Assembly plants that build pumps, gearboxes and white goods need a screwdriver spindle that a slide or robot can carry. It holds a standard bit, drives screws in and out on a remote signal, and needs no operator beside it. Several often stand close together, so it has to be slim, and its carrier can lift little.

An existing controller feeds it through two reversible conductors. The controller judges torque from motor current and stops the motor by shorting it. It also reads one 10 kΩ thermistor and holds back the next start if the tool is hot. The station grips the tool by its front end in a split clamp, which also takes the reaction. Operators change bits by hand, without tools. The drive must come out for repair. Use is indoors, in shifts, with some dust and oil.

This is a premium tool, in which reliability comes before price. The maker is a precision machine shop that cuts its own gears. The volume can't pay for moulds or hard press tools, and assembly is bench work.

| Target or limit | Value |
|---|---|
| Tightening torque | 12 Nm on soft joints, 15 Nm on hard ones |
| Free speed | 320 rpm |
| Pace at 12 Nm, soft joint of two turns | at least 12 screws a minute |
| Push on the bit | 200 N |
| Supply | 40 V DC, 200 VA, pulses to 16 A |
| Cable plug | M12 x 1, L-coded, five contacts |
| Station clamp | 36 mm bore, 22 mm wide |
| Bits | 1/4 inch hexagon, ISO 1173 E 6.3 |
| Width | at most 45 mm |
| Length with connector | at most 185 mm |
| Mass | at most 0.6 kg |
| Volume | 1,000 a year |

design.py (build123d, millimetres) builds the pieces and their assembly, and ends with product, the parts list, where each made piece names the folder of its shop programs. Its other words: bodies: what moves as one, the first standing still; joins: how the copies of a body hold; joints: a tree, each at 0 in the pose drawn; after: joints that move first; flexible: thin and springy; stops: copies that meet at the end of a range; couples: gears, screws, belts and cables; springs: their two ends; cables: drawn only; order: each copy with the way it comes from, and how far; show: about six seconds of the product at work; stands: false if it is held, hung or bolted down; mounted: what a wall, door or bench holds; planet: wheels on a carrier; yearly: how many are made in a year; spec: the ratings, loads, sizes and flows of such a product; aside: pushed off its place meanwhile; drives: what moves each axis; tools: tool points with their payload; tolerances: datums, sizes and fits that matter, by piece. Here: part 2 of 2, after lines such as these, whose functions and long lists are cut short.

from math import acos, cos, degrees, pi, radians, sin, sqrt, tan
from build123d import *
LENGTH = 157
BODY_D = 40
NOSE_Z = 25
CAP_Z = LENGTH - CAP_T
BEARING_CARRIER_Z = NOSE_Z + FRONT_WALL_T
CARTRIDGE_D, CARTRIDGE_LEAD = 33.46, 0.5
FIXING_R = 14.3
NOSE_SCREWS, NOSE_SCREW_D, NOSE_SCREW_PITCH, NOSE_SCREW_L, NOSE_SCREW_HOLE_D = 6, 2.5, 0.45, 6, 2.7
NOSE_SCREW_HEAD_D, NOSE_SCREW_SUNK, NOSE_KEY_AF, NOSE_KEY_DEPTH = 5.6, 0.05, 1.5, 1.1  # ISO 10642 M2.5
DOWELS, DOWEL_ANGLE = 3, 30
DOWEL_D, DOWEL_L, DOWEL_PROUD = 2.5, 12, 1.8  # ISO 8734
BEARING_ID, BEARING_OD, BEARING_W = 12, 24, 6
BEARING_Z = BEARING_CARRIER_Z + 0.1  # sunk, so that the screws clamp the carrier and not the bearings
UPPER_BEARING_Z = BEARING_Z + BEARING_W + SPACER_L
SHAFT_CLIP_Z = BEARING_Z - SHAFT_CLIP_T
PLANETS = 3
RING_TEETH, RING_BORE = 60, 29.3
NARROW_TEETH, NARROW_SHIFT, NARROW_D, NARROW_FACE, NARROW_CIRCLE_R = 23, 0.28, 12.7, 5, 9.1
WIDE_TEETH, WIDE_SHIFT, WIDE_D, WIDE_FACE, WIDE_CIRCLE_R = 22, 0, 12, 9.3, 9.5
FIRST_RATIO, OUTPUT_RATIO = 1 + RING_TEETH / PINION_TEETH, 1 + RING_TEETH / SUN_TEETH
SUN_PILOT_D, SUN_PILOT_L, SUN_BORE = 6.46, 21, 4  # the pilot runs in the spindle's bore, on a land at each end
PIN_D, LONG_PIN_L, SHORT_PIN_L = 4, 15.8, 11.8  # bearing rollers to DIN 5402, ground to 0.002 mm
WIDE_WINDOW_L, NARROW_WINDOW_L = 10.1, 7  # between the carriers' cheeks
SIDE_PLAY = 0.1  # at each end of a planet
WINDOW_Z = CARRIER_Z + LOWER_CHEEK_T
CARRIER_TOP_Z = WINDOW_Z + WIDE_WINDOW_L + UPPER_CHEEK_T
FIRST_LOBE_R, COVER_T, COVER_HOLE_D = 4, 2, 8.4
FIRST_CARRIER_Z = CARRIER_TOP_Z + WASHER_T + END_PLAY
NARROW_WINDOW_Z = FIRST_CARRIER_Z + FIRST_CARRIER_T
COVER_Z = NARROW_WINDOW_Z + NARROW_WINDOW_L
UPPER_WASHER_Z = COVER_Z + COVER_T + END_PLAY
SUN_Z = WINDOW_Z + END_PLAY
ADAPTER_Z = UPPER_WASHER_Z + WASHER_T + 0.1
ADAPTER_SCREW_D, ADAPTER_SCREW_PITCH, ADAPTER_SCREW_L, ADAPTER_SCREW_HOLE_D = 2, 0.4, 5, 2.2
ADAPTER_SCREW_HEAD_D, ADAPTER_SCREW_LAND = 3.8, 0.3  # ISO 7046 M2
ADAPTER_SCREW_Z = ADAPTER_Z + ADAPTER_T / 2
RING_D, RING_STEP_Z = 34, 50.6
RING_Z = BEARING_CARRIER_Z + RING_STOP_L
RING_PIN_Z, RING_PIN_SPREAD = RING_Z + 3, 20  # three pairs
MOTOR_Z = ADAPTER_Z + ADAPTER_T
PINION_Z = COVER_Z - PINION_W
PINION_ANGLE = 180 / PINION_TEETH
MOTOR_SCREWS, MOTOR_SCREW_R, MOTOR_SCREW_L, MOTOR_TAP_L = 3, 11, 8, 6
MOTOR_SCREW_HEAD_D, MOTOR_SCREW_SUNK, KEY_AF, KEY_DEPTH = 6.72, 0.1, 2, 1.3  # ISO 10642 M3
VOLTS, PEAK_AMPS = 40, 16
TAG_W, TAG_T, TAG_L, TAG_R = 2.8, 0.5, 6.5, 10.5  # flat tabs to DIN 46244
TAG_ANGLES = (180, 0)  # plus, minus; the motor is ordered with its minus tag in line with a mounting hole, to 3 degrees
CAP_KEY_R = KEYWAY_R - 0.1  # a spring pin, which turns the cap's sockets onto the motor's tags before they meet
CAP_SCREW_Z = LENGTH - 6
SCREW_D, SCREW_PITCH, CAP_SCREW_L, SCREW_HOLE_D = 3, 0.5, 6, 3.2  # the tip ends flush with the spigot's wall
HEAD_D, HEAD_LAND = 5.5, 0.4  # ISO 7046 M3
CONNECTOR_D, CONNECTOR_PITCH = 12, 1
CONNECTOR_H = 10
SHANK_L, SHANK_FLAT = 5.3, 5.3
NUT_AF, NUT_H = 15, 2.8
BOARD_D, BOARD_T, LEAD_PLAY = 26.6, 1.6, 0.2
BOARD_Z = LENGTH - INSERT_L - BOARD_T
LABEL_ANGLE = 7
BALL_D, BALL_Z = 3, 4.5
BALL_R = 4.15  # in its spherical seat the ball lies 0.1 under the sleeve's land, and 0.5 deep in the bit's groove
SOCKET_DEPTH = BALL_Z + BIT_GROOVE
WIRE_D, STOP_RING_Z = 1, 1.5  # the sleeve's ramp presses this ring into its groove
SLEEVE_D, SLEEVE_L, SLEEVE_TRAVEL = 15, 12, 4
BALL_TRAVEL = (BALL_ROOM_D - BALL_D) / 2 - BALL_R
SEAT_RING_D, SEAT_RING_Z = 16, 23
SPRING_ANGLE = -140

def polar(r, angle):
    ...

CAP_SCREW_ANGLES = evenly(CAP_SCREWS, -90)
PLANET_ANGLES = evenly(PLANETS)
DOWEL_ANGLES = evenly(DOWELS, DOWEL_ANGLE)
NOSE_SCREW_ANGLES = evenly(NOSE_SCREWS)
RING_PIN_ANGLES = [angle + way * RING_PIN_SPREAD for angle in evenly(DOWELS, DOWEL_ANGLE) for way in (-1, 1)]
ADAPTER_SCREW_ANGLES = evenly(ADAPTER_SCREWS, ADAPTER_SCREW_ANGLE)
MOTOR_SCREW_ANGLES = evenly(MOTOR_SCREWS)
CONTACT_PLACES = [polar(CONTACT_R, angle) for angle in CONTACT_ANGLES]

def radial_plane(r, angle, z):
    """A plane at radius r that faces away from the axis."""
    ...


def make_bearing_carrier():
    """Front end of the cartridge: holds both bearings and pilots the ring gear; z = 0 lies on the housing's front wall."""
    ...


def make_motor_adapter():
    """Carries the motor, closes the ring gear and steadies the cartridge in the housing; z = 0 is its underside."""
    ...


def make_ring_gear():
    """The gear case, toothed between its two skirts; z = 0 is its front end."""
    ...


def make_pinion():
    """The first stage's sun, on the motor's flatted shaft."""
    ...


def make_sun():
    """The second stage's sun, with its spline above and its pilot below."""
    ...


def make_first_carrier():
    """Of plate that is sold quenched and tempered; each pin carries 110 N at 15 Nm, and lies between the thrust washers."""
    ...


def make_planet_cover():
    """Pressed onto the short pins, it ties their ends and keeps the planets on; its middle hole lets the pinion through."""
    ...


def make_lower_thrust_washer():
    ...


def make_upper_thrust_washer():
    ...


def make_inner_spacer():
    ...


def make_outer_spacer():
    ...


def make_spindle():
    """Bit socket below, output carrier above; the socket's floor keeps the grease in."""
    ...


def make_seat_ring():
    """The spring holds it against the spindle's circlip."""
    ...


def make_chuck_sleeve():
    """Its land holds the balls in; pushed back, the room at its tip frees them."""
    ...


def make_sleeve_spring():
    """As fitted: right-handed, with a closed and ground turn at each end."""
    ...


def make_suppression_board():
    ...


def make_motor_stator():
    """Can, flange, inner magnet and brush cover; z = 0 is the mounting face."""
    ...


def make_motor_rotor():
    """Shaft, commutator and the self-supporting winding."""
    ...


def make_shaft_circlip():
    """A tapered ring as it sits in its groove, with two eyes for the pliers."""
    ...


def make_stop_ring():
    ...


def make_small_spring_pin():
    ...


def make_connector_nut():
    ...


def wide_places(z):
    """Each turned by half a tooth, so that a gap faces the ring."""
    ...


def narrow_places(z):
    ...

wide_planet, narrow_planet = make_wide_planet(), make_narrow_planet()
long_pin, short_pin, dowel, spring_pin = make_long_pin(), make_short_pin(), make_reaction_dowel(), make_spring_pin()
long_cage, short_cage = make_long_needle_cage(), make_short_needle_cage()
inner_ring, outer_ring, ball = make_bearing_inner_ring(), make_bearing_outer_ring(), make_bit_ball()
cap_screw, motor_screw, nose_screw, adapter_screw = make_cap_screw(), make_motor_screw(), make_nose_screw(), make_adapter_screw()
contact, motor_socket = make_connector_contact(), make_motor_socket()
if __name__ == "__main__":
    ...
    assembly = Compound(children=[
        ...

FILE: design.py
        Pos(0, 0, CAP_Z - NUT_H) * make_connector_nut(),  # Connector nut-1
        Pos(0, 0, BOARD_Z) * make_suppression_board(),  # Suppression board-1
        *[Pos(*polar(TAG_R, angle), BOARD_Z + BOARD_T) * motor_socket for angle in TAG_ANGLES],  # Motor socket
        Pos(0, 0, MOTOR_Z) * make_motor_stator(),  # Motor stator-1
        Pos(0, 0, MOTOR_Z) * Rot(0, 0, PINION_ANGLE) * make_motor_rotor(),  # Motor rotor-1
        Pos(0, 0, ADAPTER_Z) * make_motor_adapter(),  # Motor adapter-1
        *[Pos(*polar(MOTOR_SCREW_R, angle), ADAPTER_Z + MOTOR_SCREW_SUNK) * Rot(180, 0, 0) * motor_screw for angle in MOTOR_SCREW_ANGLES],  # Motor screw
        *[radial_plane(RING_D / 2 + ADAPTER_SCREW_LAND, angle, ADAPTER_SCREW_Z).location * adapter_screw for angle in ADAPTER_SCREW_ANGLES],  # Adapter screw
        Pos(0, 0, PINION_Z) * Rot(0, 0, PINION_ANGLE) * make_pinion(),  # Pinion-1
        Pos(0, 0, RING_Z) * make_ring_gear(),  # Ring gear-1
        *[radial_plane(CARTRIDGE_D / 2 - SIDE_PLAY, angle, RING_PIN_Z).location * spring_pin for angle in RING_PIN_ANGLES],  # Spring pin
        radial_plane(CAP_KEY_R, 0, CAP_SCREW_Z).location * make_small_spring_pin(),  # Small spring pin-1
        Pos(0, 0, BEARING_CARRIER_Z) * make_bearing_carrier(),  # Bearing carrier-1
        *[Pos(*polar(FIXING_R, angle), BEARING_CARRIER_Z - DOWEL_PROUD) * dowel for angle in DOWEL_ANGLES],  # Reaction dowel
        *[Pos(*polar(FIXING_R, angle), NOSE_Z + NOSE_SCREW_SUNK) * Rot(180, 0, 0) * nose_screw for angle in NOSE_SCREW_ANGLES],  # Nose screw
        Pos(0, 0, UPPER_WASHER_Z) * make_upper_thrust_washer(),  # Upper thrust washer-1
        Pos(0, 0, COVER_Z + COVER_T) * Rot(180, 0, 0) * make_planet_cover(),  # Planet cover-1
        *[place * narrow_planet for place in narrow_places(NARROW_WINDOW_Z + SIDE_PLAY)],  # Narrow planet
        *[place * short_cage for place in narrow_places(NARROW_WINDOW_Z + NARROW_WINDOW_L / 2)],  # Short needle cage
        *[place * short_pin for place in narrow_places(FIRST_CARRIER_Z)],  # Short pin
        Pos(0, 0, FIRST_CARRIER_Z) * make_first_carrier(),  # First carrier-1
        Pos(0, 0, SUN_Z) * make_sun(),  # Sun-1
        Pos(0, 0, CARRIER_TOP_Z) * make_lower_thrust_washer(),  # Lower thrust washer-1
        *[place * wide_planet for place in wide_places(WINDOW_Z + SIDE_PLAY)],  # Wide planet
        *[place * long_cage for place in wide_places(WINDOW_Z + WIDE_WINDOW_L / 2)],  # Long needle cage
        *[place * long_pin for place in wide_places(CARRIER_TOP_Z - LONG_PIN_L)],  # Long pin
        make_spindle(),  # Spindle-1
        Pos(0, 0, SHAFT_CLIP_Z) * make_shaft_circlip(),  # Shaft circlip-1
        *[Pos(0, 0, z) * inner_ring for z in (BEARING_Z, UPPER_BEARING_Z)],  # Bearing inner ring
        *[Pos(0, 0, z) * outer_ring for z in (BEARING_Z, UPPER_BEARING_Z)],  # Bearing outer ring
        Pos(0, 0, BEARING_Z + BEARING_W) * make_inner_spacer(),  # Inner spacer-1
        Pos(0, 0, BEARING_Z + BEARING_W) * make_outer_spacer(),  # Outer spacer-1
        Pos(0, 0, SEAT_RING_Z) * make_seat_ring(),  # Seat ring-1
        Pos(0, 0, SLEEVE_L) * Rot(0, 0, SPRING_ANGLE) * make_sleeve_spring(),  # Sleeve spring-1
        make_chuck_sleeve(),  # Chuck sleeve-1
        *[Pos(x, 0, BALL_Z) * ball for x in (BALL_R, -BALL_R)],  # Bit ball
        Pos(0, 0, STOP_RING_Z) * Rot(0, 0, 90) * make_stop_ring(),  # Stop ring-1
    ])


# -------------------------------------------------------------------- product

Z = [0, 0, 1]
FROM_REAR = {"from": Z, "travel": LENGTH}
FROM_NOSE = {"from": [0, 0, -1], "travel": 60}
THREE = range(1, PLANETS + 1)
ALL_DOWELS = [f"Reaction dowel-{n + 1}" for n in range(DOWELS)]
RING_PINS = [f"Spring pin-{n + 1}" for n in range(len(RING_PIN_ANGLES))]
CAP_KEY = "Small spring pin-1"
ALL_CONTACTS = [f"Connector contact-{n + 1}" for n in range(len(CONTACT_PLACES))]
MOTOR = "coreless DC motor 30 x 68, graphite brushes, 40 V, 10000 rpm, 38.2 mNm/A, 1.38 ohm, stall 1.11 Nm"
CONNECTOR = "M12 panel connector, L-coded, 5 contacts, 63 V 16 A, with solder pins for a board"
GEAR_STEEL = "case-hardening steel 16MnCr5"
CARRIER_STEEL = "alloy steel 42CrMo4"
TURNING_STEEL = "free-cutting steel 11SMnPb30"
ALUMINIUM = "aluminium 6061-T6"


def copies(name, *numbers):
    return [f"{name}-{n}" for n in numbers]


def made(name, material, finish, **more):
    return {name: {"folder": name.lower().replace(" ", "_"), "material": material, "finish": finish, **more}}


def thread(male, d, pitch, start, end):
    return {"male": male, "d": d, "pitch": pitch, "from": list(start), "to": list(end)}


def from_side(angle):
    return {"from": [*polar(1, angle), 0], "travel": 20}


def planets_on_needles(gear, cage, ways):
    """Each planet takes its needle cage, then goes into its carrier."""
    return [step for n, way in zip(THREE, ways) for step in (
        {"group": f"{gear} {n}", "steps": [{"put": [f"{gear}-{n}"]}, {"put": [f"{cage}-{n}"], **FROM_REAR}]},
        {"put": [f"@{gear} {n}"], **way})]


product = {
    "name": "Fixtured electric screwdriver spindle",
    "yearly": 1000,
    "pieces": {
        **made("Housing", ALUMINIUM, "polished aluminium"),
        **made("Rear cap", ALUMINIUM, "polished aluminium"),
        **made("Label", "PET", "black plastic", flexible=True),  # flat film that takes its curve as it is stuck on
        **made("Bearing carrier", ALUMINIUM, "aluminium"),
        **made("Motor adapter", ALUMINIUM, "aluminium"),
        **made("Ring gear", GEAR_STEEL, "steel"),
        **made("Pinion", GEAR_STEEL, "steel"),
        **made("Narrow planet", GEAR_STEEL, "steel"),
        **made("Sun", GEAR_STEEL, "steel"),
        **made("Wide planet", GEAR_STEEL, "steel"),
        **made("First carrier", CARRIER_STEEL, "steel"),
        **made("Planet cover", CARRIER_STEEL, "steel"),
        **made("Upper thrust washer", "spring steel", "steel"),
        **made("Lower thrust washer", "spring steel", "steel"),
        **made("Spindle", GEAR_STEEL, "#5a5e5c steel"),
        **made("Inner spacer", TURNING_STEEL, "steel"),
        **made("Outer spacer", ALUMINIUM, "aluminium"),
        **made("Seat ring", TURNING_STEEL, "blackened steel"),
        **made("Sleeve spring", "spring steel", "blackened steel"),
        **made("Chuck sleeve", GEAR_STEEL, "blackened steel"),
        **made("Suppression board", "FR4", "green plastic"),
        "Motor stator": {"bought": MOTOR, "material": "steel", "finish": "zinc steel", "grams": 200,
                         "threads": [thread(False, SCREW_D, SCREW_PITCH, (*polar(MOTOR_SCREW_R, a), 0), (*polar(MOTOR_SCREW_R, a), MOTOR_TAP_L))
                                     for a in MOTOR_SCREW_ANGLES]},
        "Motor rotor": {"bought": MOTOR, "material": "steel", "finish": "copper", "grams": 40},
        "Motor screw": {"bought": "ISO10642 M3x8"},
        "Nose screw": {"bought": "ISO10642 M2.5x6"},
        "Adapter screw": {"bought": "countersunk screw with cross recess ISO 7046 M2x5", "material": "steel", "finish": "zinc steel",
                          "threads": [thread(True, ADAPTER_SCREW_D, ADAPTER_SCREW_PITCH,
                                             (0, 0, -ADAPTER_SCREW_LAND - (ADAPTER_SCREW_HEAD_D - ADAPTER_SCREW_D) / 2), (0, 0, -ADAPTER_SCREW_L))]},
        "Cap screw": {"bought": "countersunk screw with cross recess ISO 7046 M3x6", "material": "steel", "finish": "zinc steel",
                      "threads": [thread(True, SCREW_D, SCREW_PITCH, (0, 0, -HEAD_LAND - (HEAD_D - SCREW_D) / 2), (0, 0, -CAP_SCREW_L))]},
        "Connector shell": {"bought": CONNECTOR, "material": "brass", "finish": "nickel",
                            "threads": [thread(True, CONNECTOR_D, CONNECTOR_PITCH, (0, 0, 0), (0, 0, -SHANK_L))]},
        "Connector insert": {"bought": CONNECTOR, "material": "PA6-GF30", "finish": "black plastic"},
        "Connector contact": {"bought": CONNECTOR, "material": "brass", "finish": "gold"},
        "Connector nut": {"bought": "panel nut M12x1", "material": "brass", "finish": "nickel",
                          "threads": [thread(False, CONNECTOR_D, CONNECTOR_PITCH, (0, 0, 0), (0, 0, NUT_H))]},
        "Motor socket": {"bought": "board-mount spring clip for 2.8 x 0.5 tabs, bottom entry, 20 A", "material": "phosphor bronze", "finish": "tin",
                         "flexible": True},
        "Bearing inner ring": {"bought": "BEARING 6901", "grams": 3},  # the sealed kind, 6901-2RS
        "Bearing outer ring": {"bought": "BEARING 6901", "grams": 7},
        "Shaft circlip": {"bought": "circlip DIN 471 12x1", "material": "spring steel", "finish": "blackened steel", "flexible": True},
        # To the pattern of DIN 7993 A, between its sizes 10 and 12
        "Stop ring": {"bought": "round wire snap ring 11x1", "material": "spring steel", "finish": "steel", "flexible": True},
        "Bit ball": {"bought": "BALL 3"},
        "Reaction dowel": {"bought": "hardened dowel pin ISO 8734 2.5x12", "material": "bearing steel 100Cr6", "finish": "steel"},
        "Spring pin": {"bought": "slotted spring pin ISO 8752 3x4", "material": "spring steel", "finish": "blackened steel"},
        "Small spring pin": {"bought": "slotted spring pin ISO 8752 2x4", "material": "spring steel", "finish": "blackened steel"},
        "Long pin": {"bought": "hardened and ground roller pin DIN 5402 4x15.8", "material": "bearing steel 100Cr6", "finish": "steel"},
        "Short pin": {"bought": "hardened and ground roller pin DIN 5402 4x11.8", "material": "bearing steel 100Cr6", "finish": "steel"},
        "Long needle cage": {"bought": "needle roller and cage assembly K4x7x10-TV", "material": "bearing steel 100Cr6", "finish": "steel", "grams": 0.7},
        "Short needle cage": {"bought": "needle roller and cage assembly K4x7x7-TV", "material": "bearing steel 100Cr6", "finish": "steel", "grams": 0.5},
    },
    # The lower thrust washer and the seat ring go round by friction, and each needle cage goes with its planet
    "bodies": {
        "frame": ["Housing-1"],
        "spindle": ["Spindle-1", *copies("Long pin", *THREE), "Lower thrust washer-1", "Shaft circlip-1",
                    *copies("Bearing inner ring", 1, 2), "Inner spacer-1", "Seat ring-1", "Sleeve spring-1", "Stop ring-1"],
        "first carrier": ["First carrier-1", "Sun-1", *copies("Short pin", *THREE), "Planet cover-1"],
        "rotor": ["Motor rotor-1", "Pinion-1"],
        **{f"wide planet {n}": [f"Wide planet-{n}", f"Long needle cage-{n}"] for n in THREE},
        **{f"narrow planet {n}": [f"Narrow planet-{n}", f"Short needle cage-{n}"] for n in THREE},
        "sleeve": ["Chuck sleeve-1"],
        "ball 1": ["Bit ball-1"],
        "ball 2": ["Bit ball-2"],
    },
    # The connector's nut and all screws also get low-strength thread locker, which is not listed
    "joins": [
        ["Label-1", "Housing-1", "glue"],  # self-adhesive
        ["Pinion-1", "Motor rotor-1", "glue"],  # retaining compound; the flat carries the torque
        ["Sun-1", "First carrier-1", "press"],
        *[["Suppression board-1", pin, "solder"] for pin in ("Connector shell-1", *ALL_CONTACTS)],
        *[[f"Motor socket-{n}", "Suppression board-1", "solder"] for n in (1, 2)],
        *[[f"Motor socket-{n}", "Motor stator-1", "clamp"] for n in (1, 2)],  # sprung jaws on a tag
        ["Connector insert-1", "Connector shell-1", "press"],  # by the connector's maker
        [CAP_KEY, "Rear cap-1", "press"],
        *[[pin, holder, "press"] for pin in RING_PINS for holder in ("Bearing carrier-1", "Ring gear-1")],
        *[[pin, "Bearing carrier-1", "press"] for pin in ALL_DOWELS],
        *[[f"Long pin-{n}", "Spindle-1", "press"] for n in THREE],
        *[[f"Short pin-{n}", plate, "press"] for n in THREE for plate in ("First carrier-1", "Planet cover-1")],
        *[[f"Bearing inner ring-{n}", "Spindle-1", "press"] for n in (1, 2)],
    ],
    "joints": [
        {"name": "spindle", "type": "hinge", "on": "frame", "moves": "spindle", "at": [0, 0, BEARING_Z + BEARING_W], "axis": Z},
        {"name": "first carrier", "type": "hinge", "on": "spindle", "moves": "first carrier", "at": [0, 0, SUN_Z - SUN_PILOT_L / 2], "axis": Z},
        {"name": "rotor", "type": "hinge", "on": "frame", "moves": "rotor", "at": [0, 0, MOTOR_Z], "axis": Z},
        *[{"name": f"wide planet {n}", "type": "hinge", "on": "spindle", "moves": f"wide planet {n}",
           "at": [*polar(WIDE_CIRCLE_R, angle), WINDOW_Z + WIDE_WINDOW_L / 2], "axis": Z} for n, angle in zip(THREE, PLANET_ANGLES)],
        *[{"name": f"narrow planet {n}", "type": "hinge", "on": "first carrier", "moves": f"narrow planet {n}",
           "at": [*polar(NARROW_CIRCLE_R, angle), NARROW_WINDOW_Z + NARROW_WINDOW_L / 2], "axis": Z} for n, angle in zip(THREE, PLANET_ANGLES)],
        {"name": "sleeve", "type": "slide", "on": "spindle", "moves": "sleeve", "at": [0, 0, BALL_Z], "axis": Z, "range": [0, SLEEVE_TRAVEL]},
        *[{"name": f"ball {n}", "type": "slide", "on": "spindle", "moves": f"ball {n}", "at": [way * BALL_R, 0, BALL_Z], "axis": [way, 0, 0],
           "range": [0, BALL_TRAVEL], "after": {"sleeve": SLEEVE_TRAVEL}} for n, way in ((1, 1), (2, -1))],
    ],
    "stops": [
        {"joint": "sleeve", "at": 0, "between": ["Chuck sleeve-1", "Stop ring-1"]},
        {"joint": "sleeve", "at": SLEEVE_TRAVEL, "between": ["Chuck sleeve-1", "Spindle-1"]},
        *[{"joint": f"ball {n}", "at": 0, "between": [f"Bit ball-{n}", "Spindle-1"]} for n in (1, 2)],  # in its seat
        *[{"joint": f"ball {n}", "at": BALL_TRAVEL, "between": [f"Bit ball-{n}", "Chuck sleeve-1"]} for n in (1, 2)],
    ],
    "couples": [
        *[{"follows": f"wide planet {n}", "drive": "spindle", "ratio": -RING_TEETH / WIDE_TEETH, "planet": True,
           "between": [f"Wide planet-{n}", "Ring gear-1"]} for n in THREE],
        {"follows": "first carrier", "drive": "spindle", "ratio": OUTPUT_RATIO - 1, "planet": True, "between": ["Sun-1", "Wide planet-1"]},
        *[{"follows": f"narrow planet {n}", "drive": "spindle", "ratio": -OUTPUT_RATIO * RING_TEETH / NARROW_TEETH, "planet": True,
           "between": [f"Narrow planet-{n}", "Ring gear-1"]} for n in THREE],
        {"follows": "rotor", "drive": "spindle", "ratio": FIRST_RATIO * OUTPUT_RATIO, "planet": True, "between": ["Pinion-1", "Narrow planet-1"]},
    ],
    "springs": [{"copy": "Sleeve spring-1", "from": ["sleeve", [0, 0, SLEEVE_L]], "to": ["spindle", [0, 0, SEAT_RING_Z]]}],
    # 10000 rpm / 30 = 333 rpm before friction, about 327 with it. At 85 % efficiency the spindle gives 0.974 Nm an ampere: 12 Nm at 12.3 A, 15 Nm at 15.4 A,
    # and 15.6 Nm at the 16 A limit, which 40 V still drives through the winding at 125 C (1.9 ohm, and 0.1 ohm of cable).
    "drives": [{"joint": "spindle", "by": ["Motor stator-1", "Motor rotor-1"], "rated": 12, "peak": 15, "speed": 320 * 6, "brake": False}],
    "tools": [{"on": "Spindle-1", "at": [0, 0, 0], "payload_kg": 0.05}],  # a bit and a screw

    # Supply: one rail, 40 V DC, 5 A (200 VA) with pulses to 16 A, from the separate controller, whose H-bridge is the motor's driver.
    # The controller limits the current and has the 3.15 A mains fuse; no mains reaches the tool.
    # Motor: contacts 1 (plus) and 4 (minus), 16 A each, the board's pours, two 20 A sockets, the motor's tags.
    # Thermistor: 10 k NTC on the board beside a pin of the connector's shell, on contacts 2 and 3; it reads the housing.
    # The controller adds the winding's rise from I2t, cuts a stall off after 0.5 s, and holds back the next start while the
    # winding is over 115 C or the housing over 70 C.
    # Bonding, against static charge: contact 5, the board, the shell's pin, cap and housing.
    # The controller reads torque from the current, brakes the motor and has the stop input: the tool has no encoder or brake.
    "cables": [],  # the controller's cable ends at the connector, and the cap plugs straight onto the motor
    "order": [
        # Bearings, gears and motor are built up in the open, and run, before they go into the housing
        {"group": "cartridge", "steps": [
            {"put": ["Bearing carrier-1"]},
            {"put": ALL_DOWELS, **FROM_NOSE},
            {"put": ["Bearing outer ring-2", "Bearing inner ring-2"], **FROM_NOSE},
            {"group": "output stage", "steps": [
                {"put": ["Spindle-1"]},
                *planets_on_needles("Wide planet", "Long needle cage", [from_side(angle) for angle in PLANET_ANGLES]),
                {"put": copies("Long pin", *THREE), **FROM_REAR}]},
            {"put": ["@output stage"], **FROM_REAR},  # pressed in while a tube supports the upper bearing's inner ring
            {"put": ["Outer spacer-1", "Inner spacer-1"], **FROM_NOSE},
            {"put": ["Bearing outer ring-1", "Bearing inner ring-1"], **FROM_NOSE},  # by its inner ring, with the spindle's rear face on the anvil
            {"put": ["Shaft circlip-1"], **FROM_NOSE},
            {"put": ["Lower thrust washer-1"], **FROM_REAR},
            {"put": ["Ring gear-1"], **FROM_REAR},
            *[{"put": [pin], **from_side(angle)} for pin, angle in zip(RING_PINS, RING_PIN_ANGLES)],
            {"group": "first stage", "steps": [
                {"put": ["First carrier-1"]},
                {"put": ["Sun-1"], **FROM_NOSE},
                {"put": copies("Short pin", *THREE), **FROM_REAR},
                *planets_on_needles("Narrow planet", "Short needle cage", [FROM_REAR] * PLANETS),
                {"put": ["Planet cover-1"], **FROM_REAR}]},  # pressed onto three gauge blocks between the planets, which set the window to H11
            {"put": ["@first stage"], **FROM_REAR},
            {"put": ["Upper thrust washer-1"], **FROM_REAR},
            {"group": "motor", "steps": [
                {"put": ["Motor stator-1", "Motor rotor-1"]},
                {"put": ["Motor adapter-1"], **FROM_NOSE},
                {"put": copies("Motor screw", *THREE), **FROM_NOSE},
                {"put": ["Pinion-1"], **FROM_NOSE}]},
            {"put": ["@motor"], **FROM_REAR},
            *[{"put": [f"Adapter screw-{n}"], **from_side(angle)} for n, angle in enumerate(ADAPTER_SCREW_ANGLES, 1)]]},
        {"put": ["Housing-1"]},
        {"put": ["@cartridge"], **FROM_REAR},  # once the stem stands out of the nose, it is drawn home by that
        {"put": copies("Nose screw", *range(1, NOSE_SCREWS + 1)), **FROM_NOSE},
        {"group": "cap", "steps": [
            {"put": ["Rear cap-1"]},
            {"put": [CAP_KEY], **from_side(0)},
            {"put": ["Connector shell-1", "Connector insert-1", *ALL_CONTACTS], **FROM_REAR},
            {"put": ["Connector nut-1"], **FROM_NOSE},
            {"group": "board", "steps": [{"put": ["Suppression board-1"]}, {"put": copies("Motor socket", 1, 2), **FROM_REAR}]},
            {"put": ["@board"], **FROM_NOSE}]},
        {"put": ["@cap"], **FROM_REAR},
        *[{"put": [f"Cap screw-{n}"], **from_side(angle)} for n, angle in enumerate(CAP_SCREW_ANGLES, 1)],
        {"put": ["Seat ring-1"], **FROM_NOSE},
        {"put": ["Sleeve spring-1"], **FROM_NOSE},
        *[{"put": [f"Bit ball-{n}"], "from": [way, 0, 0], "travel": 10} for n, way in ((1, 1), (2, -1))],
        {"put": ["Chuck sleeve-1"], **FROM_NOSE},  # held back against its spring until the stop ring is on
        {"put": ["Stop ring-1"], **FROM_NOSE, "aside": {"Chuck sleeve-1": [0, 0, SLEEVE_TRAVEL]}},
        {"put": ["Label-1"], "from": [*polar(1, LABEL_ANGLE - 90), 0], "travel": 20},
    ],
    "show": [
        {"move": {"sleeve": SLEEVE_TRAVEL}, "seconds": 0.6},
        {"move": {"ball 1": BALL_TRAVEL, "ball 2": BALL_TRAVEL}, "seconds": 0.3},
        {"move": {"ball 1": 0, "ball 2": 0}, "seconds": 0.3},
        {"move": {"sleeve": 0}, "seconds": 0.4},
        {"move": {"spindle": -180}, "seconds": 0.8},
        {"move": {"spindle": -1620}, "seconds": 1.8, "steady": True},
        {"move": {"spindle": -1710}, "seconds": 0.8},
        {"move": {"spindle": -1080}, "seconds": 1},
    ],
    "tolerances": {"Bearing carrier": {"features": [{"at": [0, 0, BEARING_W], "d": BEARING_OD, "size": "H6", "ra": 0.8}]}},  # the bearings' seat
    "stands": False,
    "mounted": ["Housing-1"],  # by its nose, in the station's split clamp
    "spec": {
        "size": [BODY_D, BODY_D, LENGTH + CONNECTOR_H],
        "grams": 500,
        "volts": VOLTS,
        "watts": 200,  # the controller's rating; a tightening pulse takes more
        "mates": [["Connector shell-1", "M12x1"]],
        "loads": [{"joint": "spindle", "newton_metres": 15}, {"on": "Spindle-1", "newtons": 200, "way": Z, "at": [0, 0, SOCKET_DEPTH]}],
    },
}
